We sell spraying kit to farm contractors and larger growers, and they keep asking for a folding crop-spraying drone that two people can run from a pickup. It has to carry 40 L. Folded, it must fit in 1,300 mm long, 900 mm wide and 1,000 mm high, and with the battery out and the tank empty it can't weigh more than 55 kg, because two people lift it. One person must be able to open it in the field without tools. We expect to sell 30,000 a year at a middle price. Cost matters, but a machine that's down in spraying season costs us more.

It has to use the battery our customers already own: 52.2 V, 30 Ah, 12.1 kg, with a case 266 x 126 x 308 mm tall. That pack drops straight down, plugs in under a ledge at its back and has its own catch. On one charge I want five minutes in the air with the tank full. Full lift should be at least 1.4 times the loaded weight, so that it can cope with gusts. It should empty the tank in three minutes for heavy cover, and give fine drops when the job is slow and light. The pilot needs to know how much liquid is left. A full tank must stay put when a jolt throws it upward at 2 g. Everything gets soaked in chemicals and hosed down every evening. It also has to see obstacles ahead and behind, and work at dusk.

Our contract maker builds powered outdoor equipment. They'll pay for proper tooling at this volume, but not for left and right versions of a part where one could serve both. They do no fibre lay-up, so anything like that must be bought in.

---

**What 40 litres asks of the lift**

I budget 52 kg for the aircraft with its battery. With 40 kg of liquid that is 92 kg, or 226 N at each of four lifting points. The brief wants 1.4 times the loaded weight, and I design for 400 N at each point. That 400 N at the end of an arm is the main load case. The second is the full tank, about 44 kg, thrown upward at 2 g.

**Eight rotors on four arms**

Four single rotors would be simplest. Each would have to give the whole 400 N, which at the same diameter takes about 26 N m and doubles the pull on the blades. Eight rotors on eight arms avoid that, but 1,372 mm rotors set side by side need a circle of 1,372 / sin 22.5° = 3,585 mm. The arms would then be about 1,450 mm long, more than the folded length allows.

So the rotors sit in pairs, one above and one below each arm's end, with blade planes 259 mm apart. Open, the front and rear rows stand about 1,460 mm apart, which leaves some 90 mm between the discs.

**Folding two long arms past each other**

On each side both arms lie along the body when folded. At one height they would need room side by side, and a second 154 mm pod on each flank takes the width to about 1,090 mm. I put the rear folds 161 mm above the front ones and tilt all the hinge axes back by 5.5°. The rear arms then rise toward the nose and the front arms drop toward the tail. The blades fold back along their arms and end short of the hinge, so they add no length.

Each arm is a bought carbon tube, 50 mm across with a 2 mm wall. At the mouth of its root the rear tube carries 400 N x 633 mm = 253 N m. Over a section modulus of 3,480 mm³ that is 73 MPa. The same tube in aluminium would weigh about 485 g, against 280 g for the front one.

**A joint without rattle**

At the hinge the moment is 400 N x 768 mm = 307 N m. The root's flange presses on the upper cheek of the fork and the lower plate pulls on the hinge bolt. Over about 50 mm that makes 6 kN, or 78 MPa of shear in a 10 mm bolt.

A drop-in pin would lock the arm, but it needs clearance, and clearance hammers. A lever and link draw the flange hard against the fork instead, and stop about 6° past dead centre, where a hook snaps over the lever's tip. An eccentric at the pivot takes up casting scatter. A switch under the tip reports an unlocked arm. Rubber-lined clips hold the folded arms.

**Motors, blades and a still stem through a turning shaft**

Full thrust takes 13 N m at 2,100 rpm. The motors give 10 N m continuously and 17 N m at peak, and at 48 rpm/V they would run to 2,500 rpm unloaded. They drive directly, each on two 6805 bearings.

The sprayers belong under the rear rotors, where the downwash carries the drops into the crop. A bracket round the lower rotor would have to clear a rotor of 686 mm radius. The lower shaft is hollow instead, with a 21 mm bore. A fixed 18 mm stem passes through it with 1.5 mm to spare all round, and takes the hose and wires down.

The blades are moulded in PA6-GF30. An aluminium clamp ties each pair of pivot bolts, so that the two blades' pulls, an estimated 2.9 kN each, cancel. Flutes core the thick root and leave a sleeve of about 5 mm round the pivot.

**A frame round tank and battery**

One casting round the tank would be about 690 mm long. Two die-cast end frames joined by sawn box beams, 30 x 50 x 4 mm, need far smaller tools. At full thrust a beam carries at most 400 N x 732 mm = 293 N m, or 41 MPa away from its holes. Bent 28 mm tubes make the legs.

The tank is blown in HDPE and stands on three load cells, which tell the pilot what is left. Bolting it down would spoil the reading. Two aluminium retainers reach into channels in its sides with a 1.5 mm gap, so they touch only when it jumps. Each then takes 440 N. At its upper screw that is 440 x 48 / 192 = 110 MPa, against about 240 MPa at yield.

The battery slides down two guides onto a floating connector, and its catch hooks under a staple.

**Spraying**

Two bought pumps of 12 L/min each draw through one strainer. Each rear stem carries a valve and a spinning disc that take 8 L/min. The disc's speed sets the drop size, which a fixed nozzle can't do.

**How the pieces are made**

At 30,000 aircraft a year there are 120,000 arm roots and 480,000 blades, so tools pay.
- Forks, roots, mounts, hubs, bells and levers are die-cast in A380. Bearing seats, tube sockets, pivots, joint faces and screw holes are machined afterwards.
- Covers are moulded in PC-ABS, guards in PP, and clips, pump bands and battery guides in PA6-GF30.
- Beams, braces and retainers are sawn from 6061-T6; beams and retainers are drilled in jigs.
- Shoulder bolts are cold headed, and latch links are stamped.

Forks and roots are symmetrical top to bottom and are turned over for the other side. Mounts are symmetrical left to right, so they fit both sides as they are.

**Current, cables and water**

Loaded hover draws about 30 A a motor, 240 A in all. A power board behind and below the battery connector feeds the rear arms, and two trunks of 16 mm² wire run under the beams to the nose. Each rotor has its own 70 A fuse. The controllers sit beside the tube next to their motors, finned and potted, so the phase leads stay short.

The central boards lie in two gasketed boxes, with a grommet for every cable or bundle. The outer covers only shed spray. Arm cables run inside the tubes, which take up their slack when the arm opens, and the spray hose slides through the fold. Radars, cameras, lamps and satellite antennas are bought sealed.

**Assembly and service**

The frame is bolted up on hollow dowels, then takes legs, clips, load cells, boxes, boards and trunks. Motors are built and balanced on the bench and screwed on from inside their mounts. Complete arms, already wired, hang on one bolt each. Their plugs, the remaining leads, lids and covers follow, then the tank and battery. To take the tank out, lift the pack, undo four retainer screws, and release the hoses and plug.

**Check against the brief**

- 40 L: met; the tank holds about 42 L.
- Folded size: met, at about 1,130 mm long, under 800 mm wide and under 900 mm high.
- Lifting mass, 55 kg: met. The budget gives 40 kg without the battery. A tally of the pieces and wire comes nearer 48 kg, still to be weighed.
- Lift of 1.4 times: not yet shown. At the heavier tally the front pairs hover at about 261 N, so 400 N is 1.5 times, but both figures are estimates. Full thrust also draws 68 A a motor, 544 A in all. The pack's current limit and its voltage under that load must be asked of its maker, and the thrust measured on that pack before release.
- Five minutes with a full tank: to be tested. 30 Ah / 240 A is 7.5 minutes, and about 6.6 at the heavier tally, both to an empty pack.
- Tank empty in three minutes: to be tested. 40 L / 16 L/min is 2.5 minutes, but each pump must give its 8 L/min against about 1.4 bar.
- Fine drops: to be tested. The disc's 0.06 N m holds 15,000 rpm only to about 1.5 L/min. At 8 L/min it slows and the spray is coarse.
- Liquid left: to be tested, as the cells need calibrating.
- 2 g jolt: not yet met. The retainers hold at 110 MPa, but the channel in the tank's wall comes to an estimated 20 of the 25 MPa that HDPE bears. That is too close for a tank that softens in the sun, so before release the channel's wall must be thickened until it holds in a hot tank.
- Opening by one person without tools: met; levers, hooks and clips all work by hand, and the eccentric is set so that a lever shuts with 50 N. The rear arms open first, and their lower rotors have to be turned aside by hand to clear the front pods.
- Existing battery: fit not yet shown. The guides are drawn for the 266 x 126 mm case, but leave it less than 1 mm in all from front to back. Customers' packs must be measured and the guides' play set to their scatter.
- Chemicals and hosing: to be tested; each box is leak-tested in production.
- Obstacles and dusk: fitted, to be tested in flight.
- Shared parts and no lay-up: met for the cast and moulded parts, except that blades need both hands, because paired rotors turn opposite ways. Side beams and legs are also left and right, but differ only in drilling and bending.
- Price: not costed; parts, tools and labour must be priced before tools are ordered.
- Downtime in season: not shown. Motors and controllers come off singly, but repair times and a stock of spares have to be worked out.

The weak spots are known. The loaded centre of mass lies about 48 mm ahead of the rotors' centre, so the front motors hover at an estimated 8.5 of their 10 N m. The tank's wall thins to about 0.8 mm at one upper rear corner. A knock could split it and splash someone with chemicals, so that corner must be blown thicker before release, and proved by drop tests of a full tank. The blade's eye is its most stressed place and needs a fatigue test. The battery leads bend tightly where they enter the tail box. Damaged insulation there could short and start a fire, so the bend must be eased to the cable's rated radius before release. The model doesn't have these changes yet: it still shows the tank's channel wall and corner too thin and the battery leads bent too tightly.

design.py (build123d, millimetres) builds the pieces and their assembly, and ends with product, the parts list, where each made piece names the folder of its shop programs. Part 1 of 5:

FILE: design.py
"""Folding coaxial crop-spraying drone, 40 L, folded for transport. The nose points to -y."""

import math
from functools import cache

from build123d import *


CUT = Mode.SUBTRACT
UP, DOWN = (0, 0, 1), (0, 0, -1)
FLIP = Rot(180, 0, 0)
SIDES = (1, -1)
FRONT, REAR = -1, 1
DRAFT, SHUT_OFF = 1.0, 3.0
WALL = 2.0  # moulded covers
SEAM = 0.3

# Centre frame: both side walls lean in, and all fold and rotor axes lean back
LEAN, PITCH = 3.0, 5.5
FRAME_X = 186  # side wall at the height of the front folds
FOLD_Y = {FRONT: -260, REAR: 287}
FOLD_Z = {FRONT: 476, REAR: 637}
DECK = {FRONT: 74, REAR: 62}  # above the fold
FRAME_FOOT, FRAME_IN, FRAME_OUT = -56, -42, 73
FRAME_WALL, FRAME_SIDE = 3.0, 6.0
WEB_RIB_FOOT, WEB_RIB_TOP, WEB_THREAD = 61.5, 57, 6.5  # backs of the web's ribs, and depth of the threads under the sealed boxes, which stay blind in them
SOCKET_X, SOCKET_WEB = {FRONT: 174, REAR: 164}, {FRONT: 11, REAR: 14}
SOCKET_Y, SOCKET_DEPTH, SOCKET_BORE = 51, 55, 28.3
LEG_PIN_Z = -30
BEAM_W, BEAM_H, BEAM_WALL, BEAM_SLOPE = 30, 50, 4, 13
BEAM_Z, BEAM_FROM, BEAM_TO = 509, -24, 587  # measured from the front fold
NUT_PLATE_L, NUT_PLATE_W, NUT_PLATE_T = 70, 40, 10  # in both ends of each beam
BELLY_SCREW = (95, 66)
HOOD_SCREW = {FRONT: (69, 24), REAR: (116, 42)}
BRACKET_SCREWS = [(x, y) for x in (-50, 50) for y in (30, 54)]
TRAY_SCREWS = [(x, 12) for x in (-60, 60)]

# Landing gear
LEG_D, LEG_WALL, LEG_BEND, LEG_SPLAY = 28, 2.0, 56, 7.5
WEEP_D = 4  # lets out the water that the sockets drain into the legs
KNEE_DROP = 18  # from the socket's mouth to the first bend
TOE = {FRONT: (-288, -22), REAR: (525, -93)}  # corners of the centre line, y and z
ARCH = [(-55, 106), (285, 112)]
BRACE_D, BRACE_WALL = 20, 1.5
BRACE_Z = {FRONT: 264, REAR: 236}
TEE_SCREWS, TEE_GAP = [(23, 21), (23, -21), (48, -15.5)], 0.4

# Folds: u runs along the tube, v toward the latch
STANDOFF = {FRONT: 36, REAR: 50}  # side wall to hinge bolt
FOLDED = {FRONT: -85.5, REAR: -86.5}
OPEN = {FRONT: 30, REAR: 41}
ARM_L, ARM_V = {FRONT: 745, REAR: 768}, 28  # hinge bolt to the pod's centre
POD_TILT = {FRONT: 0, REAR: 3}  # the pod's top leans toward the root
TUBE_D, TUBE_WALL, TUBE_SEAT = 50, 2.0, 50.2
TUBE_FROM, ROOT_END, ROOT_PIN_U = 60, 135, 112
SEAT_U = 52  # the root's flange meets the fork here
FORK_BASE, FORK_GAP, FORK_CHEEK, FORK_FACE, EAR_FACE, FORK_DRAFT = 6.5, 26, 35, 33, 31, 0.6
FORK_ROUND, FORK_RIM, FORK_WEB, FORK_BOSS, EAR_R = 4, 5.5, 32, 26, 10.5
FORK_RIBS = [(-10, 50, -12), (3, 50, -14), (23, 44, 24)]  # along the base, height there, reach
FORK_CORE = {FRONT: (-18, 23), REAR: (-36, 23)}  # along the base
FORK_HEEL, HEEL_DISH = (-38, -13), 1  # a front cheek's heel carries the arm's moment, and is only dished
WALL_BOLTS = {FRONT: [(-28, -44), (14, -44)], REAR: [(-28, 44), (14, 44), (-28, -44), (14, -44)]}  # along the fork's base, and up it
BEAM_BOLTS = {FRONT: [(-28, 44), (14, 44), (-4, 20.5), (10, 16)], REAR: [(14, 12), (14, -12), (-32, 0), (-32, -20)]}
DOWELS = {end: bolts[::3] for end, bolts in BEAM_BOLTS.items()}  # hollow, round the two bolts that stand furthest apart
DOWEL_D, DOWEL_BORE, DOWEL_L, DOWEL_SLIP = 8, 6.3, 14, 8.1  # pressed into the frame; they slip into beam and fork
HINGE_D, BUSH_D, BUSH_L, BUSH_FLANGE = 10, 12, 11, 1
ROOT_H = FORK_GAP - BUSH_FLANGE - 0.1
LEVER_PIVOT, LUG = (48, 69), (70, 71.5)  # the shut lever lies on its keeper 6 degrees past dead centre
ECCENTRIC_D, THROW = 11, 1
LEVER_BOLT = (LEVER_PIVOT[0] - THROW, LEVER_PIVOT[1])
LEVER_L, LINK_L, LINK_W, LINK_T = 100, 78, 13, 3
LUG_H, LINK_Z, LEVER_TIP_H = 4, 4.2, 11
STAY_D, STAY_L = 4, 14  # a spring pin makes one link of the two plates and keeps them apart
LEVER_WALL, LEVER_RIM, LEVER_BACK, LEVER_HUMP, LEVER_END, LEVER_LIP, LEVER_ROUND = 3.3, -10, 14.5, 20, 147, 5, 4.5
COLLAR_D, COLLAR_FROM, COLLAR_TO, COLLAR_GAP, COLLAR_EAR = 55, 137, 200, 0.4, 4
COLLAR_SCREWS = [(190, -33), (190, 33)]
HOOK_W, HOOK_T, HOOK_BITE, HOOK_PLAY = 14, 2.2, 2, 0.3
SWITCH_U, SWITCH_L, SWITCH_W, SWITCH_H, SWITCH_GAP, NIPPLE_D = 183, 12, 12, 5, 0.5, 7.5  # under the lever's tip
FORK_PAD = {FRONT: (-7, 46, -40), REAR: (-17, 29, -24)}  # where the harness is tied to a cheek, and its heading
CLIP_Y = {FRONT: -162, REAR: -158}
CLIP_W, CLIP_WALL, CLIP_FOOT, CLIP_SCREW, CLIP_LIP, LINER_T = 24, 5.5, 5, 18, 3, 5

# Pods: x runs outward along the tube, z along the rotors
MOUNT_H, MOUNT_W, MOUNT_FLANGE, MOUNT_END, THROAT_H = 56, 30, 7, 40, 32.7
SLEEVE_FROM, SLEEVE_TO, TUBE_STOP, MOUNT_PIN_X, SLEEVE_H = -185, -85, -90, -165, 31
PILOT_D = 44
MOTOR_BOLTS = [(x, y) for x in (-20.5, 20.5) for y in (-20.5, 20.5)]
GUARD_PLAN = [(87, 29, 4), (30, 74, 42), (0, 77, 20), (-38, 73, 40), (-70, 36, 10), (-76, 0, 10)]  # corners of the belt, and their radii
GUARD_RIM_R, GUARD_H, GUARD_BELT, GUARD_TAPER, GUARD_EDGE_R = 61, 70, 35, 6, 3  # the belt narrows toward the outer end
GUARD_SCREWS = [(-50, 42), (-50, -42)]
GUARD_PEGS, GUARD_PEG_D, GUARD_TONGUE = [(-6, 20), (-6, -20)], 3, 73.4
VENTS, VENT_L, VENT_W, VENT_FLOOR = [(x, y) for x in (-130, -117, -104) for y in (-22, 22)], 9, 6, 26
ESC_X, ESC_L, ESC_W, ESC_ROOF, ESC_WALL, ESC_FIN = -135, 96, 56, 15.5, 2.3, 5
ESC_LIFT, TRAY_FLOOR = 6, 1.5
ESC_HUMP = (-20, -4)  # the plain block between the fins
FET_X, FET_PITCH, FET_H, FET_GAP = (-1, 16), 13, 2.3, 0.3  # two rows of three switches, and the gap filler on them
ESC_SCREWS = [(x, y) for x in (-43, 43) for y in (-24, 24)]
BOARD_T, MAIN_BOARD_T = 1.6, 3.0
HOSE_D, BUNDLE_D, GROMMET_D, GROMMET_T = 10, 14, 46, 4
GROMMET_BORES = [(6, BUNDLE_D), (-13, HOSE_D - 0.2)]
STEM_D, STEM_WALL, STEM_TOP, STEM_SCREW_Z, STEM_DIMPLE = 18, 1.0, -14, -24, 3
STEM_L = {FRONT: 140, REAR: 196}

# Motors, z from the mount's face
SHAFT_D, SHAFT_BORE, SHAFT_HEAD, SHAFT_END, CLIP_GROOVE = 25, 21, 30, -7, 23.9
BEARING_D, BEARING_SEAT, BEARING_W, BEARING_Z = 37, 36.98, 7, (-3, 38)  # 6805 in an N7 seat, which still grips when hot
HUB_BORE, HUB_RIM = 34, 80
WAVE_T, CIRCLIP_T = 0.6, 1.2
STATOR_D, STATOR_BORE, STATOR_Z, STATOR_H, SLOTS, POLES = 100, 76, 12, 33, 36, 42
STATOR_TOP = STATOR_Z + STATOR_H
BELL_D, BELL_SPIGOT, BELL_SEAT, BELL_BORE = 111, 106.9, 50, 24.96
PLATE_D, PLATE_Z, PLATE_T, BELL_TOP, FAN_RIBS, FAN_WINDOW = 135, 58, 3, 66, 24, 8
TRIM_HOLES = [(46, 45 + 90 * k) for k in range(4)]  # radius and angle; they take the balancing putty

# Rotors: a pair lifts 226 N in loaded hover at 1,600 rpm, and 400 N at 2,100 rpm with 13 N m on a motor
ROTOR_D, PIVOT_R, PIVOT_D = 1372, 41, 10
BLADE_ROOT_R, BLADE_ROOT_T, WASHER_T, CLAMP_T = 14, 13, 1, 6
BLADE_Z = BELL_TOP + WASHER_T + BLADE_ROOT_T / 2
CLAMP_Z = BELL_TOP + 2 * WASHER_T + BLADE_ROOT_T
BLADE_FOLD, BLADE_STOP = 92.3, 103.8
NUDGE, SWUNG = 2.5, 180  # a rear lower rotor is turned aside for its own arm to open, and further for the front arm
HUB_CROWN, HUB_MOUTH = CLAMP_T + 6, 22
# from the pivot: station, leading edge, trailing edge, thickness, pitch angle
BLADE_ROWS = [(14, 13, -13, 11.4, 0), (45, 16, -18, 9.6, 5), (85, 22, -33, 6.6, 15), (130, 30, -49, 6.0, 19), (185, 34, -56, 5.8, 18.5),
              (260, 33, -52, 5.2, 15.5), (350, 29, -43, 4.6, 12), (450, 24, -33, 3.9, 9.5), (550, 19, -24, 3.1, 8), (ROTOR_D / 2 - PIVOT_R, 13, -17, 2.2, 7)]
BLADE_EDGE, BLADE_NECK = 1.0, 52  # the root runs out inside the aerofoil
FLUTE_W, FLUTE_Y, FLUTE_FLOOR, FLUTE_FROM, FLUTE_ENDS = 3.4, 8.7, 2.4, 6.7, (52, 84)  # they core the root from below and leave unbroken ribs along the pull
FLUTE_SKEW, FLUTE_RAMP, FLUTE_RAMP_FROM = 3, 15, 26  # the short flute turns away from the root's narrowing flank, and runs out on a ramp that leaves no notch
EYE_WALL, EYE_FLUTE_W, EYE_FLUTE_END = 5.2, 2, 3.5  # the sleeve that carries the blade's pull, and the narrow flute round it
SPRING_D, SPRING_T, PIVOT_SUNK = 20, 2.4, 4.6  # three disc springs in series press each blade with 140 to 260 N over 0.55 either way

# Shank, grip, thread and its length
SHOULDER_BOLTS = {"Hinge bolt": (HINGE_D, 2 * FORK_FACE, 8, 11), "Lug bolt": (6, 2 * (LINK_Z + LINK_T), 5, 8), "Knee bolt": (6, 2 * LEVER_TIP_H + 0.2, 5, 8),
                  "Blade bolt": (PIVOT_D, SPRING_T + CLAMP_T + CLAMP_Z - BELL_TOP + PIVOT_SUNK, 8, 11)}
SHANK_PLAY = 0.06
RELIEF = 1.5  # in pitches

# Atomizers, in the pod's frame: each takes 8 L/min at about 1.4 bar through a hose of 7 mm bore
NECK_D, NECK_TOP, NECK_END = 30, -152, -199
NECK_STRETCH, NECK_SQUEEZE, PEG_D, PEG_Z = 0.3, 0.8, 5, -204.5  # on the diameter
STALK_W = 20
STALK = [(-22, -192, 5), (-88, -284, 14), (-93, -335, 4), (-47, -335, 4), (-24, -298, 8), (-18, -254, 2.5), (20, -254, 4), (20, -192, 5)]
STALK_SCREWS = [(-29, -224), (-34, -284), (-70, -284)]
VALVE_X, VALVE_Z, HEAD_X, HEAD_Z, FEED_Z = 0, -254, -70, -335, -360
DISC_D, DISC_Z, DISC_RIBS = 78, -385, 24
FEED_BEND, FEED_BARB = 34, 8.45
STALK_MOUTHS = [(0, STALK[0][1], NECK_D - 4 - NECK_SQUEEZE), (VALVE_X, VALVE_Z + 3, 18), (HEAD_X, HEAD_Z + 3, 26)]

# Faceted bodies: a point and the outward normal of each facet on the +x side
NOSE = [((0, -452, 536), (0, -0.29, 1)), ((0, -486, 519), (0, -0.55, 1)), ((0, -490, 505), (0, -1, 0.1)), ((0, -491, 490), (0, -1, -0.6)),
        ((109, -475, 504), (0.33, -0.94, 0.05)), ((109, -474, 486), (0.25, -0.85, -0.46)), ((158, -433, 490), (0.97, -0.23, 0.03)), ((140, -442, 536), (0.74, -0.23, 0.62)),
        ((194, -275, 536), (1, 0, 0.03)), ((158, -433, 489), (0.956, -0.15, -0.245)), ((0, -415, 400), (0, -0.02, -1)), ((155, -200, 606), (0, 1, 0.3)), ((190, -220, 574), (0.65, 0.75, 0.1))]
SCOOP, SCOOP_W, SCOOP_FLANK = [(-474, 560), (-474, 490), (-413, 380)], 54, 30  # its floor from the brow down, half its width, and the angle of its flanks
PLINTH = [((0, 0, 571), UP), ((0, -416, 571), (0, -0.73, 0.68)), ((68, -380, 571), (0.92, 0, 0.38)), ((0, -320, 571), (0, 1, 0.05)), ((0, -452, 528), (0, 0.29, -1))]
FAIRING = [((0, 0, 15), (0, -0.06, 1)), ((15, 0, 0), (1, 0.04, 0.1)), ((0, -15, 0), (0, -1, 0.1)), ((0, 52, 0), (0, 1, 0.1)), ((0, 0, -40), DOWN)]  # about an eye
HOOD_SEAM_X, PLINTH_SCREW, CHEEK_SCREW, BULKHEAD_Z = 85, (64, -402), (159, -449, 507), 425
NOSE_SEAM = Plane((0, -454, 536), x_dir=(1, 0, 0), z_dir=(0, -1, -0.3))
NOSE_SKIRT = Plane((0, -433, 490), x_dir=(1, 0, 0), z_dir=(0, -0.29, 1))
NOSE_FLOOR = Plane((0, -415, 400), x_dir=(1, 0, 0), z_dir=(0, 0.02, 1))
NOSE_STEP = [(-352, 480), (-338, 532), (-280, 532), (-280, 480)]  # over the leg sockets
NOSE_NOTCH = [(-78, -268, 8), (78, -268, 8), (178, -164), (-178, -164)]
RADAR_Y, RADAR_D, RADAR_BAND, RADAR_TOP = -370, 108, 594, 726
RADAR_SCREWS = [(x, y) for x in (-28, 28) for y in (-24, 20)]
BRACKET_T = 4
EYE, EYE_WAY, EYE_D = (65, -438, 552), (0, -0.9, 0.44), 16
STEREO_SCREWS = [(-42, -419), (42, -419)]
LAMP, LAMP_TURN, LAMP_L, LAMP_H, LAMP_PITCH, LAMP_EAR, LAMP_BACK, LAMP_RIM = (109, -479, 504), 19, 60, 31, 33, -42, 19, 6.5
FOOT_X, FOOT_W, FOOT_SCREW_Y, FOOT_TOP = 106, 21, 16, [(-14, 0.5), (0, 1.2)]
CHIN_SCREWS = [(x, y) for y in (12, 48) for x in (-22, 22)]
CHIN_LEADS = {"chin": (6, 15.5), "gimbal": (-12, 30), "video": (-32, 30)}
CAMERA = (0, -393, 351)
TAIL = [((0, 0, 728), UP), ((0, 246, 700), (0, -1, 0.1)), ((0, 424, 674), (0, 1, 0.12)), ((0, 402, 728), (0, 0.7, 0.7)), ((198, 0, 674), (1, 0, 0.05)), ((182, 0, 728), (0.7, 0, 0.7)),
        ((186, 412, 674), (0.7, 0.7, 0.1)), ((0, 0, 640), DOWN)]
TAIL_VALLEY = [((0, 0, 718), DOWN), ((76, 0, 718), (0.7, 0, -0.7)), ((0, 0, 760), UP), ((0, 200, 0), (0, -1, 0)), ((0, 460, 0), (0, 1, 0))]
TAIL_PAN = [((0, 0, 720), UP), ((0, 424, 674), (0, 1, -0.1)), ((0, 420, 628), (0, 0.9, -0.42)), ((198, 0, 674), (1, 0, -0.12)), ((186, 412, 674), (0.7, 0.7, -0.14)), ((190, 0, 615), (0.7, 0, -0.7)),
            ((0, 0, FOLD_Z[REAR] + FRAME_FOOT - WALL), DOWN), ((0, 300, 0), (0, -1, 0))]
TAIL_SEAM, GATE_X = 674, 12
ANTENNA = (161, 302, 733)
HOSE_X, RADAR_LEAD_X = 134, 38  # where they rise through the pan

# Tank: it parts at TANK_Y
TANK_Y, TANK_BACK, TANK_WALL, TANK_R = -52, 96, 3.5, 12
SUMP_X, SUMP_Y, SUMP_Z, SHOULDER_Z = 139, -213, 274, 603
TANK_TOP = [((0, TANK_Y, 778), (0, 0.025, 1)), ((0, TANK_Y, 778), (0, -0.16, 1)), ((0, -249, 702), (0, -0.47, 1)), ((0, -251, 701), (0, -1, 0.08)), ((72, -252, 690), (0.74, -0.67, 0.06)),
            ((172, -107, 767), (0.6, -0.62, 0.48)), ((72, -252, 640), (0.71, -0.64, -0.28)), ((217, TANK_Y, 0), (1, -0.06, 0)), ((217, TANK_Y, 0), (1, 0.025, 0)), ((186, TANK_Y, 778), (0.8, 0.025, 0.6)), ((186, TANK_Y, 778), (0.8, -0.14, 0.6)),
            ((0, TANK_BACK + 3, 0), (0, 1, 0)), ((0, 66, 775), (0, 0.7, 0.7)), ((212, 62, 0), (0.7, 0.7, 0)), ((0, TANK_Y, SHOULDER_Z), (0, -0.02, -1)), ((0, TANK_Y, SHOULDER_Z), (0, 0.19, -1))]
TANK_CHIN = [((0, 0, 636), UP), ((0, -254, 0), (0, -1, 0)), ((69, -252, 640), (0.71, -0.64, -0.28)), ((0, -180, 0), (0, 1, 0))]
TANK_SUMP = [((0, 0, 700), UP), ((0, TANK_BACK, 0), (0, 1, 0)), ((0, SUMP_Y, 0), (0, -1, 0)), ((SUMP_X, TANK_Y, 0), (1, -0.02, 0)), ((SUMP_X, TANK_Y, 0), (1, 0.02, 0)), ((88, SUMP_Y, 0), (0.74, -0.67, 0)),
             ((0, TANK_Y, SUMP_Z), (0, 0.02, -1)), ((0, TANK_Y, SUMP_Z), (0, -0.3, -1)), ((SUMP_X, TANK_Y, 345), (0.93, 0.02, -0.37)), ((SUMP_X, TANK_Y, 345), (0.93, -0.1, -0.37))]
TANK_PLAY = 1  # between each rear saddle and the tank's step ahead of it
GROOVE_W, GROOVE_Z = 38, 754
FILLER = Pos(128, TANK_Y, 772) * Rot(0, 10, 0)
FILLER_D, FILLER_H, COLLAR_FLARE, COLLAR_H, CAP_D, CAP_H, GASKET_T = 112, 37, 18, 17, 130, 23, 4
LUG_Z, LUG_W, LUG_OUT = 30, 8, 3.2  # a four-start lug thread closes the filler
GASKET_SQUEEZE, LUG_RAMP, LUG_LEAD, LUG_DETENT, CAP_PLAY = 1.3, 1.7, 10, 0.3, 0.8
CAP_SEAT = FILLER_H + GASKET_T - GASKET_SQUEEZE
CAP_WALL, GRIP_H, GRIP_FOOT, GRIP_TOP, GRIP_R = 2.5, 29, (60, 90), (55, 57), 19
GRIP_RIB_X, GRIP_DISH, THUMB_D = 23, 2, 16
BREATHER_X, BREATHER_D, BREATHER_STEM = 42, 22, 12
OUTLET_Z, OUTLET_D, OUTLET_L, OUTLET_BORE = 315, 42, 18, 35.5
PUMP_Y, PUMP_X, PUMP_D, PUMP_L, BAND_X, BAND_SCREW = 46, 40, 52, 92, 92, 38
METER_Z, METER_SCREW, FLOAT = 62, 40, (-62, 16)  # above the outlet
PICKUP_D, PICKUP_BORE, PICKUP_BEND, PICKUP_GAP, PICKUP_SPIGOT = 26, 19, 28, 6, (-10, 14)
CELL_H, CELL_SCREW, CELL_AT, CELL_Y, CELL_SADDLE = 20, 24, 335, -232, (36, 64)  # load cells
WEDGE_L, WEDGE_W, WEDGE_H, WEDGE_SLOPE = 60, 25, 9.5, BEAM_SLOPE - 1
RETAINER_AT, RETAINER_W, RETAINER_T, RETAINER_TIP = 216, 28, 7, 3.5  # along a side beam, abreast of the full tank's centre of mass
RETAINER_FOOT, RETAINER_SCREWS, RETAINER_H, RETAINER_REACH = -17, (13, -7), 29.5, 48  # up from the beam's centre line, and in from its outer face
RETAINER_GAP, RETAINER_ROOM = 1.5, 4  # under the tongue, and round its tip: the load cells alone carry the tank
CHANNEL_ROOT, CHANNEL_LIP, CHANNEL_ROOF, CHANNEL_LAND = 3, 6, 7, 5  # in the sump's sides: two radii, the roof's slope, and the flat either side of the parting

# Battery and boards
BATTERY_W, BATTERY_Y, BATTERY_Z = 266, (112, 238), (425, 733)
GUIDE_AT, GUIDE_SCREW, GUIDE_TOP, GUIDE_PLAY = 446, 30, 74.5, 0.2
TRAY_Y, TRAY_T, CONTACT_Y = (248, 314), 9, 266
PIN_X, CONTACT_FLOAT, CONTACT_PLAY = 42, 1.5, 0.8
STAPLE_Y, STAPLE_W, STAPLE_H, STAPLE_T = 297, 26, 8, 3
STAPLE_SCREWS = [(x, STAPLE_Y - FOLD_Y[REAR]) for x in (-21, 21)]
CATCH_W, CATCH_Z = 20, 20  # the pack's own catch, pivoted straight above the staple
BOARD_LIFT, MODULE_LIFT = 8, 20
BOARD_SIZE = {FRONT: (150, 108), REAR: (150, 96)}
BOARD_RISE = {FRONT: 6, REAR: 2}
BOARD_SCREWS = [(x, y) for x in (-36, 36) for y in (-42, 42)]
BATTERY_PADS, BATTERY_HOLE = [(x, 20) for x in (-27, -9, 9, 27)], 9
TRUNK_X, TRUNK_Y, TRUNK_PITCH, TRUNK_HOLE = 58, {FRONT: -42, REAR: -36}, 12, 5.8
LEAD_X, LEAD_PITCH, LEAD_HOLE, SUPPLY_Y, PHASE_Y = 37.5, 7, 3.4, 7, -14
MODULE_SIZE, MODULE_X, MODULE_Y = (80, 62), 42, 2
MODULE_SCREWS = [(-33, -25), (-33, 25), (-6, 0)]  # as on the +x side
RADIO_Z, RADIO_SCREW, RADIO_BODY = 42, 9, (-34, 14, -13, 13)
SADDLE_H, TRUNK_D, TRUNK_TIES, TRUNK_PADS = 7.5, 15.5, (115, 240), (355, 500)

# Sealed boxes round the boards, on the webs of the end frames: x across, y up, z out of the web
BOX_X, BOX_TOP, BOX_FOOT = 140, {FRONT: 58, REAR: 53}, {FRONT: -59, REAR: -55}
BOX_CORNER, BOX_R, BOX_LIP, BOX_FLANGE, BOX_EAR = {FRONT: 38, REAR: 42}, 9, 2.5, 3, 4.2
BOX_SEAM, LID_H = {FRONT: 60, REAR: 30}, {FRONT: 8, REAR: 16}
LID_BEVEL = Plane((0, -53, 37), x_dir=(1, 0, 0), z_dir=(0, -0.5, 1))  # the tail box follows the pan
SEAL_T, SEAL_GAP = 3, 2  # the lid lands on its screws' bosses and squeezes the gasket by a third
LID_SCREWS = {FRONT: [(68.5, 64.5), (146.5, 2), (125.6, -44.6), (74, -65.5)], REAR: [(66, 59), (146, 30), (108.5, -53)]}  # as on the +x side
BOX_SCREWS = {FRONT: [(95, 10), (95, -44)], REAR: [(95, 40), (95, -36)]}
BOX_WINDOW, HEAT_PAD, HEAT_PAD_Y = (88, 93), (62, 40), {FRONT: 2, REAR: -8}
CABLE_D, COAX_D, BATTERY_LEAD_D, LEAD_SLANT = 3.6, 1.4, 11, 25
ENTRY_SIZES = {"Arm grommet": (BUNDLE_D, 20, 23), "Trunk grommet": (TRUNK_D, 20, 23), "Lead grommet": (BATTERY_LEAD_D, 14, 17), "Cable grommet": (CABLE_D, 8, 11),
               "Coax grommet": (COAX_D, 8, 9.5), "Box vent": (0, 8, 9.5)}  # bore, hole and flange
ENTRIES = {  # piece, wall, place along it and height over the web
    FRONT: {**{("arm", s): ("Arm grommet", ("side", s), 1, 24) for s in SIDES}, **{("trunk", s): ("Trunk grommet", ("corner", s), 0, 15) for s in SIDES},
            **{("lamp", s): ("Cable grommet", ("side", s), 20, 50) for s in SIDES}, "stereo": ("Cable grommet", ("side", -1), 36, 50),
            "radar": ("Cable grommet", "top", -100, 24), "cell": ("Cable grommet", "top", 100, 24), "chin": ("Cable grommet", "foot", 6, 52),
            "gimbal": ("Cable grommet", "foot", -12, 51), "video": ("Coax grommet", "foot", -32, 51), "vent": ("Box vent", "foot", 25, 30)},
    REAR: {**{("arm", s): ("Arm grommet", ("side", -s), 1, 15) for s in SIDES}, **{("trunk", s): ("Trunk grommet", "foot", -s * TRUNK_X, 15) for s in SIDES},
           **{("battery", n): ("Lead grommet", "top", x, 18) for n, (x, _) in enumerate(BATTERY_PADS)}, **{("antenna", s): ("Cable grommet", "top", -s * 88, 21) for s in SIDES},
           "gauge": ("Cable grommet", "top", 48, 21), "radar": ("Cable grommet", "foot", -RADAR_LEAD_X, 21), "vent": ("Box vent", "foot", 0, 20)},
}

# Supply, and the nets on each plug from pin 1 on; P is port, S starboard
VOLTS, RATED_AMPS, PHASE_AMPS = 52.2, 45, 41  # a motor's supply and r.m.s. phase current at its rated 10 N m; loaded hover takes 30 A, full thrust 68 A for seconds
VALVE_AMPS = 0.4
JST_PH2, JST_PH4, JST_XH3 = (6, 4.7, 4.6), (10, 4.7, 4.6), (10, 5.9, 5.1)  # pockets for these housings
RADAR_PLUG, STEREO_PLUG, RADIO_PLUG = (0, 44, 7), (-72, -418, FOLD_Z[FRONT] + DECK[FRONT] - 14), (-18, -7, 10)
ANTENNA_PLUG, LAMP_PLUG, VALVE_PLUG, HEAD_PLUG = (0, 0, -8.5), (-8, 0, -LAMP_BACK - 10), (0, 8.3, 18), (10, 0, 20)
BATTERY_PINS = ["VBAT", "GND", "GND", "VBAT"]
BUS_PINS = ["+12V", "GND", "CANH", "CANL"]
SPRAY_PINS = ["+12V_WORK", *BUS_PINS[1:], "DISC_P", "DISC_S", "VALVE_P", "VALVE_S", "GND", "GND", "FEED_P", "FEED_S"]  # 52 V stands at a plug's end, behind its return
TANK_PINS = [*BUS_PINS, "FLOAT", "GND", "PUMP_P", "PUMP_S", "GND", "GND", "FEED_P", "FEED_S"]
ARM_KEYS = ["FP", "FS", "RP", "RS"]
PULSES, LOCKS = [f"PWM_{k}{n}" for k in ARM_KEYS for n in (1, 2)], ["LOCK_" + k for k in ARM_KEYS]
AVIONICS_PINS = ["+12V_WORK", "GND", "+12V_SENSE", "GND", "+12V_SENSE", "GND", "VBAT_SENSE", "GND", *PULSES, *LOCKS, "CANH", "CANL", "CANH_F", "CANL_F", "CANH_R", "CANL_R", "+12V_FC", "GND"]
COMMAND_IN, COMMAND_OUT = ["CANH", "CANL", "PWM", "PWM_NEXT", "SCREEN"], ["CANH", "CANL", "PWM_NEXT"]
LAMP_PINS = ["+12V", "LAMP"]
CELL_PINS = ["+3V3", "GND", "CELL+", "CELL-"]


def fused(pins, branch):
    """The same pins on the board, where each socket's 12 V has its own fuse."""
    return [f"{net}_{branch}" if net == "+12V" else net for net in pins]


def command_pins(k, bus):
    """An arm's CAN pair, a standby throttle pulse for each of its rotors, and the screen."""
    return ["CANH_" + bus, "CANL_" + bus, f"PWM_{k}1", f"PWM_{k}2", "GND"]


def arm_pins(k):
    lock = ["+12V_LOCK", "GND", "LOCK_" + k]
    if k[0] == "F":
        return command_pins(k, "F") + lock
    return command_pins(k, k) + lock + ["+12V_VALVE", "VALVE_" + k[1], "DISC_" + k[1], "GND", None, "HEAD_" + k[1]]


def tail_pins(end):
    """Both rear arms' pairs run on to the nose and meet there, so that their bus is one line from pod to pod."""
    arms = [net for k in ARM_KEYS[2:] for net in command_pins(k, k if end == REAR else "R")]
    return [*arms, "CANH", "CANL", *LOCKS[2:], "GND", "GND", "DISC_P", "DISC_S", "VALVE_P", "VALVE_S", "GND", "+12V_WORK"]


def tan(degrees):
    return math.tan(math.radians(degrees))


def level(z):
    return Plane.XY.offset(z)


def at(place, *point):
    """A point of that frame, in the frame above it."""
    return (place * Pos(*point)).position


def way(place, *direction):
    return at(place, *direction) - place.position


def turned(point, degrees):
    return tuple(Vector(*point[:2]).rotate(Axis.Z, degrees))[:2] + tuple(point[2:])


def rounded_path(corners, radii, closed):
    """Lines and tangent arcs through the corners."""
    stops = []
    for k, (p, r) in enumerate(zip(corners, radii)):
        if not r:
            stops.append((p, None, p))
            continue
        a, b = (corners[k - 1] - p).normalized(), (corners[(k + 1) % len(corners)] - p).normalized()
        half = math.radians(a.get_angle(b)) / 2
        stops.append((p + a * (r / math.tan(half)), p + (a + b).normalized() * (r / math.sin(half) - r), p + b * (r / math.tan(half))))
    edges = []
    for k, (start, middle, end) in enumerate(stops):
        if middle is not None:
            edges.append(Edge.make_three_point_arc(start, middle, end))
        following = stops[(k + 1) % len(stops)][0]
        if (closed or k < len(stops) - 1) and (following - end).length > 1e-5:
            edges.append(Edge.make_line(end, following))
    return Wire(edges)


def sketch(points, plane=Plane.XY):
    """A face through corners (x, y) or (x, y, radius)."""
    if sum(a[0] * b[1] - a[1] * b[0] for a, b in zip(points, [*points[1:], points[0]])) < 0:
        points = points[::-1]
    return Face(rounded_path([plane.from_local_coords(p[:2]) for p in points], [p[2] if len(p) > 2 else 0 for p in points], True))


def panel(x0, x1, y0, y1, r=0, plane=Plane.XY):
    return sketch([(x0, y0, r), (x1, y0, r), (x1, y1, r), (x0, y1, r)], plane)


def mirrored(points):
    """Closes an outline about its x axis."""
    return [*points, *((p[0], -p[1], *p[2:]) for p in points[::-1] if p[1])]


def both_sides(points):
    return [(s * x, y) for s in SIDES for x, y in points]


def rods(starts, along, length, d, taper=0.0, mode=Mode.ADD):
    """Round bosses or bores that narrow by the taper."""
    planes = [Plane(start, z_dir=along) for start in starts]
    add([Solid.make_cone(d / 2, d / 2 - length * tan(taper), length, p) if taper else Solid.make_cylinder(d / 2, length, p) for p in planes], mode=mode)


def rod(start, along, length, d, taper=0.0, mode=Mode.ADD):
    rods([start], along, length, d, taper, mode)


def spokes(count, r0, r1, width, z, high, taper, start=0.0, mode=Mode.ADD):
    """Radial ribs about the z axis."""
    extrude([panel(r0, r1, -width / 2, width / 2, 0, level(z).rotated((0, 0, start + 360 / count * k))) for k in range(count)], high, taper=taper, mode=mode)


def block(x0, x1, y0, y1, z0, z1, r=0, mode=Mode.ADD):
    extrude(panel(x0, x1, y0, y1, r, level(z0)), z1 - z0, mode=mode)


def spin(profile, place=Location(), mode=Mode.ADD):
    """Revolves corners (radius, z) about the z axis of that place."""
    add(place * Solid.revolve(sketch(profile, Plane.XZ), 360, Axis.Z), mode=mode)


def hole(start, along, d, depth, **more):
    return {"at": tuple(Vector(start)), "along": tuple(Vector(along).normalized()), "d": d, "depth": depth, **more}


PITCHES = {3: 0.5, 4: 0.7, 5: 0.8, 6: 1.0, 8: 1.25, 10: 1.5}  # ISO 261 coarse


def tapped(start, along, size, length):
    return hole(start, along, round(size - PITCHES[size] + 0.01, 1), length + 3 * PITCHES[size], tap=size, tap_depth=length)


def dowel_seat(start, along, depth, size=DOWEL_SLIP):
    return hole(start, along, round(size - 0.2, 1), depth, ream=size)


def bolt_hole(end, bolt, start, along, depth, seat=DOWEL_SLIP):
    return dowel_seat(start, along, depth, seat) if bolt in DOWELS[end] else hole(start, along, 6.6, depth)


def drill(holes):
    """Cuts drilled holes with their points; threads stand at the major diameter."""
    bores = []
    for h in holes:
        r, deep = h.get("ream", h["d"]) / 2, h["depth"]
        mouth = [(h["tap"] / 2, -1), (h["tap"] / 2, h["tap_depth"]), (r, h["tap_depth"])] if "tap" in h else [(r, -1)]
        profile = sketch([(0, -1), *mouth, (r, deep), (0, deep + r / tan(59))], Plane.XZ)
        bores.append(Plane(h["at"], z_dir=h["along"]) * Solid.revolve(profile, 360, Axis.Z))
    add(bores, mode=CUT)


def faceted(facets, radius, inset=0.0, notch=None):
    """The body behind the facets and their mirror images, with all edges rounded; with an inset, the room inside it."""
    body = Solid.make_box(2000, 2000, 2000, Plane((-1000, -1000, -500)))
    for (x, y, z), (i, j, k) in facets:
        for s in SIDES if i else (1,):
            body = body.split(Plane((s * x, y, z), z_dir=(s * i, j, k)).offset(-radius), Keep.BOTTOM)
    return (body if notch is None else (body - notch).solid()).offset_3d([], radius - inset, kind=Kind.ARC)


def creases(part):
    """The edges at which two faces meet at an angle, from the rear forward."""
    normals = {}
    for face in part.faces():
        for edge in face.edges():
            normals.setdefault(edge, []).append(face.normal_at(edge @ 0.5))
    return ShapeList(edge for edge, n in normals.items() if n[0].get_angle(n[-1]) > 3).sort_by(lambda edge: (-round((edge @ 0.5).Y, 1), (edge @ 0.5).X))


def wall_x(z):
    return FRAME_X - (z - FOLD_Z[FRONT]) * tan(LEAN)


def wall_ways(side, slope):
    """Out of a side wall, along it toward the tail rising by the slope, and up it."""
    out, up = (v.rotate(Axis.Y, -side * LEAN) for v in (Vector(side, 0, 0), Vector(0, 0, 1).rotate(Axis.X, slope)))
    return out, up.cross(out) * side, up


def frame_place(end):
    return Pos(0, FOLD_Y[end], FOLD_Z[end]) * Rot(0, 0, 0 if end == REAR else 180)


def web_place(x, z):
    """On the outer web of an end frame: z out of it, y up."""
    return Plane((x, FRAME_OUT - (z - FRAME_FOOT) * tan(LEAN), z), x_dir=(-1, 0, 0), z_dir=(0, 1, tan(LEAN))).location


def fold_place(end, side):
    """On a hinge bolt: x out of the side wall; the arm opens anticlockwise about z."""
    out, _, up = wall_ways(side, -PITCH)
    return Plane(Vector(side * wall_x(FOLD_Z[end]), FOLD_Y[end], FOLD_Z[end]) + out * STANDOFF[end], x_dir=out, z_dir=up * (end * side)).location


def beam_place(side):
    """On a side beam's centre line: y along it, z up."""
    out, along, up = wall_ways(side, BEAM_SLOPE)
    return Plane(Vector(side * wall_x(BEAM_Z), FOLD_Y[FRONT], BEAM_Z) - out * (FRAME_SIDE + BEAM_W / 2), x_dir=out * side, z_dir=up).location


def box_place(end):
    return frame_place(end) * web_place(0, BOARD_RISE[end])


def board_place(end):
    return box_place(end) * Pos(0, 0, BOARD_LIFT)


def tank_back(x=0, z=0):
    """On the tank's rear wall, measured from the outlet: z out of it, y up."""
    return Plane((x, TANK_BACK, OUTLET_Z + z), x_dir=(-1, 0, 0), z_dir=(0, 1, 0)).location


def fork_bolts(end, side, pattern):
    """On the back of a fork's base, z out of the side wall."""
    return [fold_place(end, side) * Pos(-STANDOFF[end], y, end * side * z) * Rot(0, 90, 0) for y, z in pattern]


def clip_foot(end):
    """How far the side beam lies from the folded tube, along the hinge bolt."""
    local = fold_place(end, 1).inverse() * beam_place(1)
    start, along = local.position, way(local, 0, 1, 0)
    return round((start + along * ((CLIP_Y[end] - start.Y) / along.Y)).Z)


def clip_place(end, side):
    return fold_place(end, side) * Pos(-STANDOFF[end] - FRAME_SIDE, CLIP_Y[end], 0) * (Location() if side > 0 else FLIP)


def toggle(pivot, lug, elbow):
    """The headings of lever and links, short of dead centre (1) or past it (-1)."""
    span = Vector(lug) - Vector(pivot)
    lever = math.degrees(math.atan2(span.Y, span.X) + elbow * math.acos((LEVER_L**2 + span.length**2 - LINK_L**2) / (2 * LEVER_L * span.length)))
    link = span - Vector(turned((LEVER_L, 0), lever))
    return lever, math.degrees(math.atan2(link.Y, link.X))


def latch_angles(end):
    """Lever and links as they stand with the arm folded."""
    return toggle(turned(LEVER_PIVOT, OPEN[end]), turned(LUG, FOLDED[end]), 1)


COLLAR = Pos(0, ARM_V) * Rot(-90, 0, 0)  # on the tube's axis, z toward the latch
SHUT_LEVER = COLLAR.inverse() * Pos(*LEVER_PIVOT) * Rot(0, 0, toggle(LEVER_PIVOT, LUG, -1)[0])


def leg_line(end, side):
    """Top, knee and toe of a leg's centre line."""
    mouth = Vector(side * SOCKET_X[end], FOLD_Y[end] + end * SOCKET_Y, FOLD_Z[end] + FRAME_FOOT)
    knee = mouth - Vector(0, 0, KNEE_DROP)
    y, z = TOE[end]
    return [mouth + Vector(0, 0, SOCKET_DEPTH), knee, Vector(knee.X + side * math.hypot(y - knee.Y, z - knee.Z) * tan(LEG_SPLAY), y, z)]


def hoop_corners(side):
    front, rear = leg_line(FRONT, side), leg_line(REAR, side)
    arch = [Vector(toe.X - side * (z - toe.Z) * tan(LEG_SPLAY), y, z) for toe, (y, z) in zip((front[2], rear[2]), ARCH)]
    return [*front, *arch, *rear[::-1]]


def tee_place(end, side):
    """Where a brace meets a leg: x along the brace, y up the leg."""
    _, knee, toe = leg_line(end, side)
    inward = Vector(-side, 0, 0)
    return Plane(knee + (toe - knee) * ((BRACE_Z[end] - knee.Z) / (toe.Z - knee.Z)), x_dir=inward, z_dir=inward.cross(knee - toe)).location


# ---------------------------------------------------------------- covers


def eye_place(side):
    return Plane((side * EYE[0], *EYE[1:]), x_dir=(1, 0, 0), z_dir=EYE_WAY).location


def lamp_place(side):
    """On a lamp's face: x outward, z toward the front."""
    return Plane((side * LAMP[0], *LAMP[1:]), x_dir=(side, 0, 0), z_dir=(0, -1, 0)).location


@cache
def nose_body(inset):
    return faceted(NOSE, 9, inset)


@cache
def hood_body(inset):
    """The top of the nose, with the radar's plinth and collar, and the two eyes."""
    eye = (Pos(EYE[0], EYE[1] + 8, EYE[2] - 1) * faceted(FAIRING, 10.5, inset)).split(Plane(eye_place(1)).offset(-inset), Keep.BOTTOM)
    r, top = RADAR_D / 2 + 3 - inset, PLINTH[0][0][2] + 3 - inset
    with BuildPart() as body:
        add(nose_body(inset))
        add(faceted(PLINTH, 6, inset))
        spin([(0, top - 50), (r + 12, top - 50), (r, top), (0, top)], Pos(0, RADAR_Y))
        add([eye, eye.mirror(Plane.YZ)])
    return body.part


def hood_screws(end):
    return [at(frame_place(end), s * HOOD_SCREW[end][0], HOOD_SCREW[end][1], DECK[end]) for s in SIDES]


def plinth_screws():
    return [Vector(s * PLINTH_SCREW[0], PLINTH_SCREW[1], FOLD_Z[FRONT] + DECK[FRONT] + BRACKET_T) for s in SIDES]


def cheek_place(side):
    """Under the head of the screw that draws the front cover's ear to the nose shell: z toward the front."""
    return Plane((side * CHEEK_SCREW[0], *CHEEK_SCREW[1:]), x_dir=(1, 0, 0), z_dir=(0, -1, 0)).location


def screw_wells(feet, along, body, length=45):
    """Sinks a well for an M4 screw from the cover's skin to each foot."""
    for foot in feet:
        plane = Plane(foot, z_dir=along)
        add(Solid.make_cone(6.4, 6.4 + length * tan(2), length, plane) & body)
        rod(plane.offset(WALL).origin, along, length, 9.4, -2, CUT)
        rod(plane.offset(-1).origin, along, 4, 4.5, mode=CUT)


NOSE_SHELL_HOLES = [hole(at(eye_place(s), 0, 0, 1), way(eye_place(s), *DOWN), EYE_D, 6) for s in SIDES]
NOSE_SHELL_HOLES += [hole(at(cheek_place(s), 0, 0, -3), (0, 1, 0), 2.4, 11) for s in SIDES]


def cheek_pocket(side):
    x, y, z = CHEEK_SCREW
    return Solid.extrude_taper(panel(side * (x - 12), side * (x - 2.4), y - 5, y + 23, 0, level(z - 25)), (0, 0, 27), DRAFT)


def make_nose_shell(machined=True):
    with BuildPart() as shell:
        add(hood_body(0))
        x, y, z = CHEEK_SCREW
        for s in SIDES:
            extrude(sketch([(s * (x - 7), y - 3), (s * (x + 3.2), y - 3), (s * (x + 3.2), y + 17, 6), (s * (x - 1), y + 28)], level(z - 23)), 27, taper=DRAFT)
        add([hood_body(WALL), *(cheek_pocket(s) for s in SIDES)], mode=CUT)
        for s in SIDES:  # the seams of the radar's deck
            extrude(panel(s * HOOD_SEAM_X - 0.9, s * HOOD_SEAM_X + 0.9, -20, 240, 0, Plane(NOSE[0][0], x_dir=(1, 0, 0), z_dir=NOSE[0][1])), -0.6, taper=30, mode=CUT)
        split(bisect_by=NOSE_SKIRT.offset(1), keep=Keep.TOP)
        split(bisect_by=NOSE_SEAM.offset(-SEAM), keep=Keep.BOTTOM)
        split(bisect_by=Plane.XZ.offset(-NOSE_SEAM.origin.Y - 1.2), keep=Keep.BOTTOM)  # a land for the gate
        extrude(sketch(NOSE_STEP, Plane.YZ), 250, both=True, mode=CUT)
        extrude(sketch(NOSE_NOTCH, level(520)), 110, taper=-DRAFT, mode=CUT)
        rod((0, RADAR_Y, 555), UP, 40, RADAR_D + 1, -DRAFT, CUT)
        screw_wells(hood_screws(FRONT) + plinth_screws(), UP, hood_body(WALL / 2))
        if machined:
            drill(NOSE_SHELL_HOLES)
    return shell.part


def lamp_outline(grow, plane):
    return panel(-LAMP_L / 2 - grow, LAMP_L / 2 + grow, -LAMP_H / 2 - grow, LAMP_H / 2 + grow, LAMP_H / 2 - 1 + grow, plane)


def lamp_pod(inset):
    """In a lamp's frame."""
    with BuildPart() as pod:
        extrude(lamp_outline(LAMP_RIM + 2.5 - inset, level(-26)), 46, taper=6)
        split(bisect_by=Plane(Rot(0, LAMP_TURN, 0)).offset(1.5 - inset), keep=Keep.BOTTOM)
        fillet([e for e in creases(pod.part) if e.center().Z > -25], 3.5 - inset)
    return pod.part


@cache
def face_body(inset):
    """The front of the nose: a scoop runs from the chin up through the brow, and leaves the cheeks with the lamps standing out."""
    floor, half = [Vector(0, *p) for p in SCOOP], SCOOP_W + inset * tan(SCOOP_FLANK / 2)
    section = sketch([(x, y, *r) for y, x, *r in mirrored([(-inset, half, 6 + inset), (30, half + (30 + inset) / tan(SCOOP_FLANK))])], Plane(floor[0], x_dir=(1, 0, 0), z_dir=floor[1] - floor[0]))
    with BuildPart() as body:
        add(nose_body(inset))
        sweep(section, rounded_path(floor, [0, 14, 0], False), mode=CUT)
        fillet(creases(body.part), 5 - inset)
        add([lamp_place(s) * lamp_pod(inset) for s in SIDES])
    return body.part


CHIN_ARCH = [(-83, 390), (83, 390), (59, 420.5, 10), (-59, 420.5, 10)]
FRONT_COVER_HOLES = [hole(NOSE_FLOOR.from_local_coords((s * FOOT_X, FOOT_SCREW_Y, -2.5)), NOSE_FLOOR.z_dir, 4, 4) for s in SIDES]


def foot_slot(grow):
    return Solid.extrude_taper(panel(-14 - grow, 14 + grow, -9.5 - grow, -5.5 + grow, 1.5, Plane.XZ.offset(14.5)), (0, 1.5 + grow, 0), 5)


def cover_foot():
    """A tongue under the lower cover, with a lip and two cheeks."""
    with BuildPart() as foot:
        extrude(sketch([*FOOT_TOP, (0, 0), (23, 0), (23, -2.1), (4, -2.7), (-6, -12.7), (-14, -13)], Plane.YZ), FOOT_W, both=True)
        extrude(sketch([(y, x) for x, y in mirrored([(-14, FOOT_W), (23, FOOT_W - 0.5)])]), 20, both=True, mode=Mode.INTERSECT)
        loft([panel(-w, w, -20, z, 0, Plane.XZ.offset(-y)) for y, w, z in ((-11.5, FOOT_W - 2.6, -3.2), (4, FOOT_W - 2.3, -2.7))], mode=CUT)
        add(foot_slot(0), mode=CUT)
    return foot.part

def make_front_cover(machined=True):
    with BuildPart() as cover:
        add(face_body(0))
        for s in SIDES:
            extrude(panel(-s * 9, s * 4.5, -4.5, 4.5, 4, Plane(cheek_place(s)).offset(-6)), 6, taper=2)
            rod(cheek_place(s).position, (0, 1, 0), 6, 3.5, DRAFT, CUT)
        add(face_body(WALL), mode=CUT)
        split(bisect_by=NOSE_SEAM, keep=Keep.TOP)
        split(bisect_by=level(NOSE_SEAM.origin.Z - 1.4), keep=Keep.BOTTOM)  # a land for the gate
        extrude(sketch(CHIN_ARCH, Plane.XZ.offset(400)), 70, taper=-3, mode=CUT)
        for s in SIDES:
            place = lamp_place(s)
            extrude(lamp_outline(0, Plane(place).offset(-30)), 50, taper=-DRAFT, mode=CUT)
            ear = Plane(place * Pos(LAMP_EAR, 0, -LAMP_BACK))
            add(Solid.make_cone(3.2, 3.6, 40, ear) & face_body(WALL / 2))
            rod(ear.origin, ear.z_dir, 17.5, 2.9, 0.5, CUT)
            add(NOSE_FLOOR.location * Pos(s * FOOT_X, 0, 0) * cover_foot())
        if machined:
            drill(FRONT_COVER_HOLES)
    return cover.part


def belly_screws(end):
    return [at(frame_place(end), s * BELLY_SCREW[0], BELLY_SCREW[1], FRAME_FOOT) for s in SIDES]


def boot_place(side):
    """On the lower cover's flank: z out of it, x forward under the conduit's line."""
    (x, y, z), (i, j, k) = NOSE[9]
    flank = Plane((side * x, y, z), x_dir=(side * j, -i, 0), z_dir=(side * i, j, k))
    return flank.location * Pos(-66, side * 11.5, 0) * Rot(0, 0, side * BOOT_TURN)


BOOT_SCREW, BOOT_TURN = 34, 18
CONDUIT = Pos(-23, 0, 18.2) * Rot(0, -72, 0)  # on the outside of the boot's rear wall, z toward the fork
CONDUIT_D, CONDUIT_ROOT, CONDUIT_BORE, CONDUIT_PITCH, CONDUIT_RIBS = 27, 23.6, 22, 4.5, 9
LOWER_COVER_EDGE = [(-318, 380), (-318, 414), (-342, 418), (-344, 458), (-378, 462), (-390, 640), (-100, 640), (-100, 380)]
LOWER_COVER_HOLES = [hole(at(boot_place(s), BOOT_SCREW, 0, 0), way(boot_place(s), *DOWN), 4.5, 4) for s in SIDES]


def driver_notches():
    """In the bulkhead, ahead of the nose lid's lowest screws"""
    feet = [panel(s * LID_SCREWS[FRONT][-1][0] - 4.5, s * LID_SCREWS[FRONT][-1][0] + 4.5, -460, -410, 0, level(BULKHEAD_Z - 8.5)) for s in SIDES]
    return [Solid.extrude_taper(foot, (0, 0, 15), -8) for foot in feet]


def make_lower_cover(machined=True):
    with BuildPart() as shelf:
        block(-200, 200, -480, NOSE_FLOOR.origin.Y - 5, BULKHEAD_Z - WALL, BULKHEAD_Z)
        add(face_body(WALL + SEAM), mode=Mode.INTERSECT)
    with BuildPart() as bulkhead:  # with its shelf, it closes the chin's arch
        extrude(panel(-200, 200, -200, 0, 0, NOSE_SEAM.offset(-SEAM)), -WALL)
        add(nose_body(WALL / 2), mode=Mode.INTERSECT)
        split(bisect_by=level(BULKHEAD_Z), keep=Keep.BOTTOM)
    with BuildPart() as cover:
        add(nose_body(0))
        add(nose_body(WALL), mode=CUT)
        split(bisect_by=NOSE_SKIRT.offset(1 - SEAM), keep=Keep.BOTTOM)
        split(bisect_by=NOSE_SEAM.offset(-SEAM), keep=Keep.BOTTOM)
        extrude(sketch(LOWER_COVER_EDGE, Plane.YZ), 250, both=True, mode=CUT)
        add([bulkhead.part, shelf.part])
        add(driver_notches(), mode=CUT)
        screw_wells(belly_screws(FRONT), DOWN, nose_body(WALL / 2))
        for s in SIDES:
            foot = NOSE_FLOOR.from_local_coords((s * FOOT_X, FOOT_SCREW_Y, 1))
            rod(foot, NOSE_FLOOR.z_dir, 10, 8, 2.5)
            rod(foot - NOSE_FLOOR.z_dir * 2, NOSE_FLOOR.z_dir, 14, 2.8, mode=CUT)
        for x, y in [*CHIN_SCREWS, *CHIN_LEADS.values()]:
            rod(NOSE_FLOOR.from_local_coords((x, y, -1)), UP, 4, 4.5, mode=CUT)
        if machined:
            drill(LOWER_COVER_HOLES)
    return cover.part


def boot_body(inset):
    """An elbow that swells toward the conduit."""
    facets = [((24, 0, 0), (1, 0.06, 0.16)), ((0, 27, 0), (0, 1, 0.3)), ((0, 0, 32), (0, 0.2, 1)), ((0, -70, 0), (0, -1, 0)), ((0, 0, -30), DOWN)]
    body = (Rot(0, 0, -90) * faceted(facets, 17, inset)).split(Plane(CONDUIT).offset(-inset), Keep.BOTTOM)
    return body.fillet(3 - inset, creases(body))


def boot_slot(grow=0):
    """Its edge sits in a groove of the conduit, which snaps in through the narrower throat."""
    with BuildPart() as slot:
        with BuildSketch(Plane(CONDUIT).offset(1)):
            Circle(CONDUIT_ROOT / 2 + grow)
            add(sketch(mirrored([(0, CONDUIT_ROOT / 2 - 1 + grow), (-25, CONDUIT_ROOT / 2 + 3 + grow)])))
        extrude(amount=-WALL - 2)
    return slot.part


def make_cable_boot():
    with BuildPart() as boot:
        add(boot_body(0))
        block(15, BOOT_SCREW + 6, -7, 7, 0, WALL, 3)
        add([boot_body(WALL), boot_slot()], mode=CUT)
        split(bisect_by=Plane.XY, keep=Keep.TOP)
        rod((BOOT_SCREW, 0, 0), UP, WALL, 4.8, mode=CUT)
    return boot.part


def make_conduit():
    """Its bore is drawn plain"""
    crest, root, start = CONDUIT_D / 2, CONDUIT_ROOT / 2, -CONDUIT_PITCH
    ribs = [(r, start + CONDUIT_PITCH * k + z) for k in range(CONDUIT_RIBS) for r, z in ((root, 0), (crest, 0.3), (crest, 2.2), (root, 2.5))]
    with BuildPart() as conduit:
        spin([(CONDUIT_BORE / 2, start), *ribs, (CONDUIT_BORE / 2, ribs[-1][1])])
    return conduit.part


def make_radome():
    r, high = RADAR_D / 2, RADAR_TOP - RADAR_BAND
    top = r - high * tan(DRAFT)
    with BuildPart() as dome:
        spin([(r, 0), (top, high - 2, 6), (8, high), (0, high), (0, high - WALL), (8, high - WALL), (top - WALL, high - 2 - WALL, 4), (r - WALL, 0)])
    return dome.part


@cache
def tail_body(inset):
    with BuildPart() as body:
        add(faceted(TAIL, 7, inset))
        add(faceted(TAIL_VALLEY, 4, -inset), mode=CUT)
        for s in SIDES:
            spin([(0, -26), (33 - inset, -26), (29 - inset, -inset, 4 - inset), (0, -inset)], Pos(s * ANTENNA[0], *ANTENNA[1:]))
    return body.part


TAIL_EDGE = [(200, 701), (345, 701), (380, TAIL_SEAM), (470, TAIL_SEAM), (470, 600), (200, 600)]


def gate_relief(half):
    """A notch in the rim of tail shell (1) or pan (-1), which clears the other's gate"""
    rim = TAIL_SEAM - SEAM * (half < 0)
    notch = [(-half * GATE_X + x, rim + half * z) for z, x in mirrored([(-0.2, 10), (0.6, 8)])]
    return Solid.extrude(sketch(notch, Plane.XZ.offset(-TAIL[2][0][1] + 2 * WALL)), (0, 3 * WALL, 0))


def make_tail_shell():
    with BuildPart() as shell:
        add(tail_body(0))
        add(tail_body(WALL), mode=CUT)
        extrude(sketch(TAIL_EDGE, Plane.YZ), 250, both=True, mode=CUT)
        extrude(panel(-72, 72, 200, TRAY_Y[1] + 1, 6, level(690)), 50, taper=-DRAFT, mode=CUT)
        add(gate_relief(1), mode=CUT)
        screw_wells(hood_screws(REAR), UP, tail_body(WALL / 2))
        for s in SIDES:
            rod((s * ANTENNA[0], *ANTENNA[1:]), DOWN, 3, 10.5, mode=CUT)
    return shell.part


PAN_EDGE = [(250, 560), (343, 560), (343, FOLD_Z[REAR] + FRAME_FOOT), (364, FOLD_Z[REAR] + FRAME_FOOT), (366, 590), (368, 612), (393, 616), (397, TAIL_SEAM - SEAM), (470, TAIL_SEAM - SEAM), (470, 760), (250, 760)]
PAN_SLOTS = [(RADAR_LEAD_X, 4), *((s * x, half) for s in SIDES for x, half in ((TRUNK_X, 11), (HOSE_X, 9)))]  # cables and hoses enter from below, where water drains


def make_tail_pan():
    with BuildPart() as pan:
        add(faceted(TAIL_PAN, 7))
        add(faceted(TAIL_PAN, 7, WALL), mode=CUT)
        extrude(sketch(PAN_EDGE, Plane.YZ), 250, both=True, mode=CUT)
        add(gate_relief(-1), mode=CUT)
        for x, half in PAN_SLOTS:
            block(x - half, x + half, 320, 388, 570, 590, 3, CUT)
        rods([(s * SOCKET_X[REAR], FOLD_Y[REAR] + SOCKET_Y, 570) for s in SIDES], UP, 15, LEG_D + 4, mode=CUT)
        for foot in belly_screws(REAR):
            rod(foot, DOWN, 3, 4.5, mode=CUT)
    return pan.part


@cache
def guard_body(inset):
    """A faceted belt, whose shoulders run out into the round rims, and a collar toward the arm."""
    past = 1 if inset else 0
    plan = sketch(mirrored(GUARD_PLAN)).outer_wire()
    ledge = level(GUARD_BELT - inset / 3).rotated((0, GUARD_TAPER, 0))
    belt = Solid.extrude(Face(plan.offset_2d(-inset) if inset else plan), (0, 0, GUARD_H)).split(ledge, Keep.BOTTOM).faces().sort_by(Axis.Z)[-1].outer_wire()
    on_rim = lambda p: Vector(p.X, p.Y).normalized() * (GUARD_RIM_R - 1.2 * inset - 0.6 * past) + Vector(0, 0, GUARD_H + past)
    rim = Wire([Edge.make_three_point_arc(*(on_rim(edge @ t) for t in (0, 0.5, 1))) for edge in belt.order_edges()])
    with BuildPart() as collar:
        extrude(panel(SLEEVE_TO - 12, -36, inset - 39.5, 39.5 - inset, 0, Plane.XZ), 58 - inset, both=True, taper=DRAFT)
        fillet([e for e in collar.edges().filter_by(Axis.X) if abs(e.center().Y) > 1], 9 - inset)
    with BuildPart() as body:
        add(Solid.make_loft([rim, belt, belt.mirror(Plane.XY), rim.mirror(Plane.XY)], ruled=True))
        fillet([e for e in creases(body.part) if abs(e.center().Z) < GUARD_H - 1], GUARD_EDGE_R - inset)
        add(collar.part)
        split(bisect_by=GUARD_END.offset(-past), keep=Keep.TOP)
    return body.part


GUARD_END = Plane((SLEEVE_TO + 0.3, 0, 0), z_dir=(1, -tan(3), 0))
GUARD_MOUTH = [(0, GUARD_H - 25), (GUARD_RIM_R - 0.4, GUARD_H), (0, GUARD_H + 28)]  # it squares each rim to the wall


def guard_shell():
    with BuildPart() as shell:
        add(guard_body(0))
        add(guard_body(WALL), mode=CUT)
        for turn in (Location(), FLIP):
            spin(GUARD_MOUTH, turn, CUT)
    return shell.part


def make_pod_guard():
    """The outer half; two tongues on each side reach in behind the cheek."""
    with BuildPart() as tongues:
        extrude([panel(GUARD_TONGUE - 1.8, GUARD_TONGUE, z - 3.3, z + 3.3, 0.5, Plane.YZ.offset(x - 4.5)) for x, z in GUARD_PEGS], 40, taper=-0.55)
        extrude([panel(GUARD_TONGUE - 1, GUARD_TONGUE + 3, z - 2.5, z + 2.5, 0, Plane.YZ.offset(SEAM / 2)) for x, z in GUARD_PEGS], 20, taper=-0.55)
        add(guard_body(WALL / 2), mode=Mode.INTERSECT)
        rods([(x, GUARD_TONGUE + 1, z) for x, z in GUARD_PEGS], (0, -1, 0), 4, GUARD_PEG_D, mode=CUT)
    with BuildPart() as guard:
        add(guard_shell())
        split(bisect_by=Plane.YZ.offset(SEAM / 2), keep=Keep.TOP)
        add([tongues.part, FLIP * tongues.part])
    return guard.part


def make_guard_cheek():
    """Screwed to the mount's flank; its two pegs are pressed into the guard's tongues."""
    with BuildPart() as cheek:
        add(guard_shell())
        split(bisect_by=Plane.XZ.offset(-0.1), keep=Keep.BOTTOM)
        split(bisect_by=Plane.YZ.offset(-SEAM / 2), keep=Keep.BOTTOM)
        screw_wells([(x, MOUNT_W, z) for x, z in GUARD_SCREWS], (0, 1, 0), guard_body(WALL / 2))
        r = GUARD_PEG_D / 2 + 0.04
        for x, z in GUARD_PEGS:
            spin([(0, -2), (r, -2), (r, 3), (r - 0.5, 3.8), (0, 3.8)], Pos(x, GUARD_TONGUE, z) * Rot(90, 0, 0))
    return cheek.part


def blade_plane(row, hand):
    return Plane((row[0], 0, 0), x_dir=Vector(0, 1, 0).rotate(Axis.X, hand * row[4]), z_dir=(1, 0, 0))


def blade_line(row, hand, skin):
    """Points of a cambered section with a land on both edges: the upper skin, the mean line or the lower skin."""
    _, lead, trail, thick, _ = row
    plane, chord = blade_plane(row, hand), lead - trail
    camber = 0.04 * (chord - 25)
    stations = [(0, 0), (0.08, 0.62), (0.3, 1), (0.65, 0.66), (1, 0)]
    return [plane.from_local_coords((hand * (lead - f * chord), 4 * camber * f * (1 - f) + skin * (BLADE_EDGE + t * (thick - BLADE_EDGE)) / 2)) for f, t in stations]


def aerofoil(row, hand):
    upper, lower = (blade_line(row, hand, s) for s in SIDES)
    skins = [Edge.make_spline(p, parameters=[0, 0.15, 0.4, 0.7, 1]) for p in (upper, lower)]
    return Face(Wire([skins[0], Edge.make_line(upper[-1], lower[-1]), skins[1], Edge.make_line(lower[0], upper[0])]))
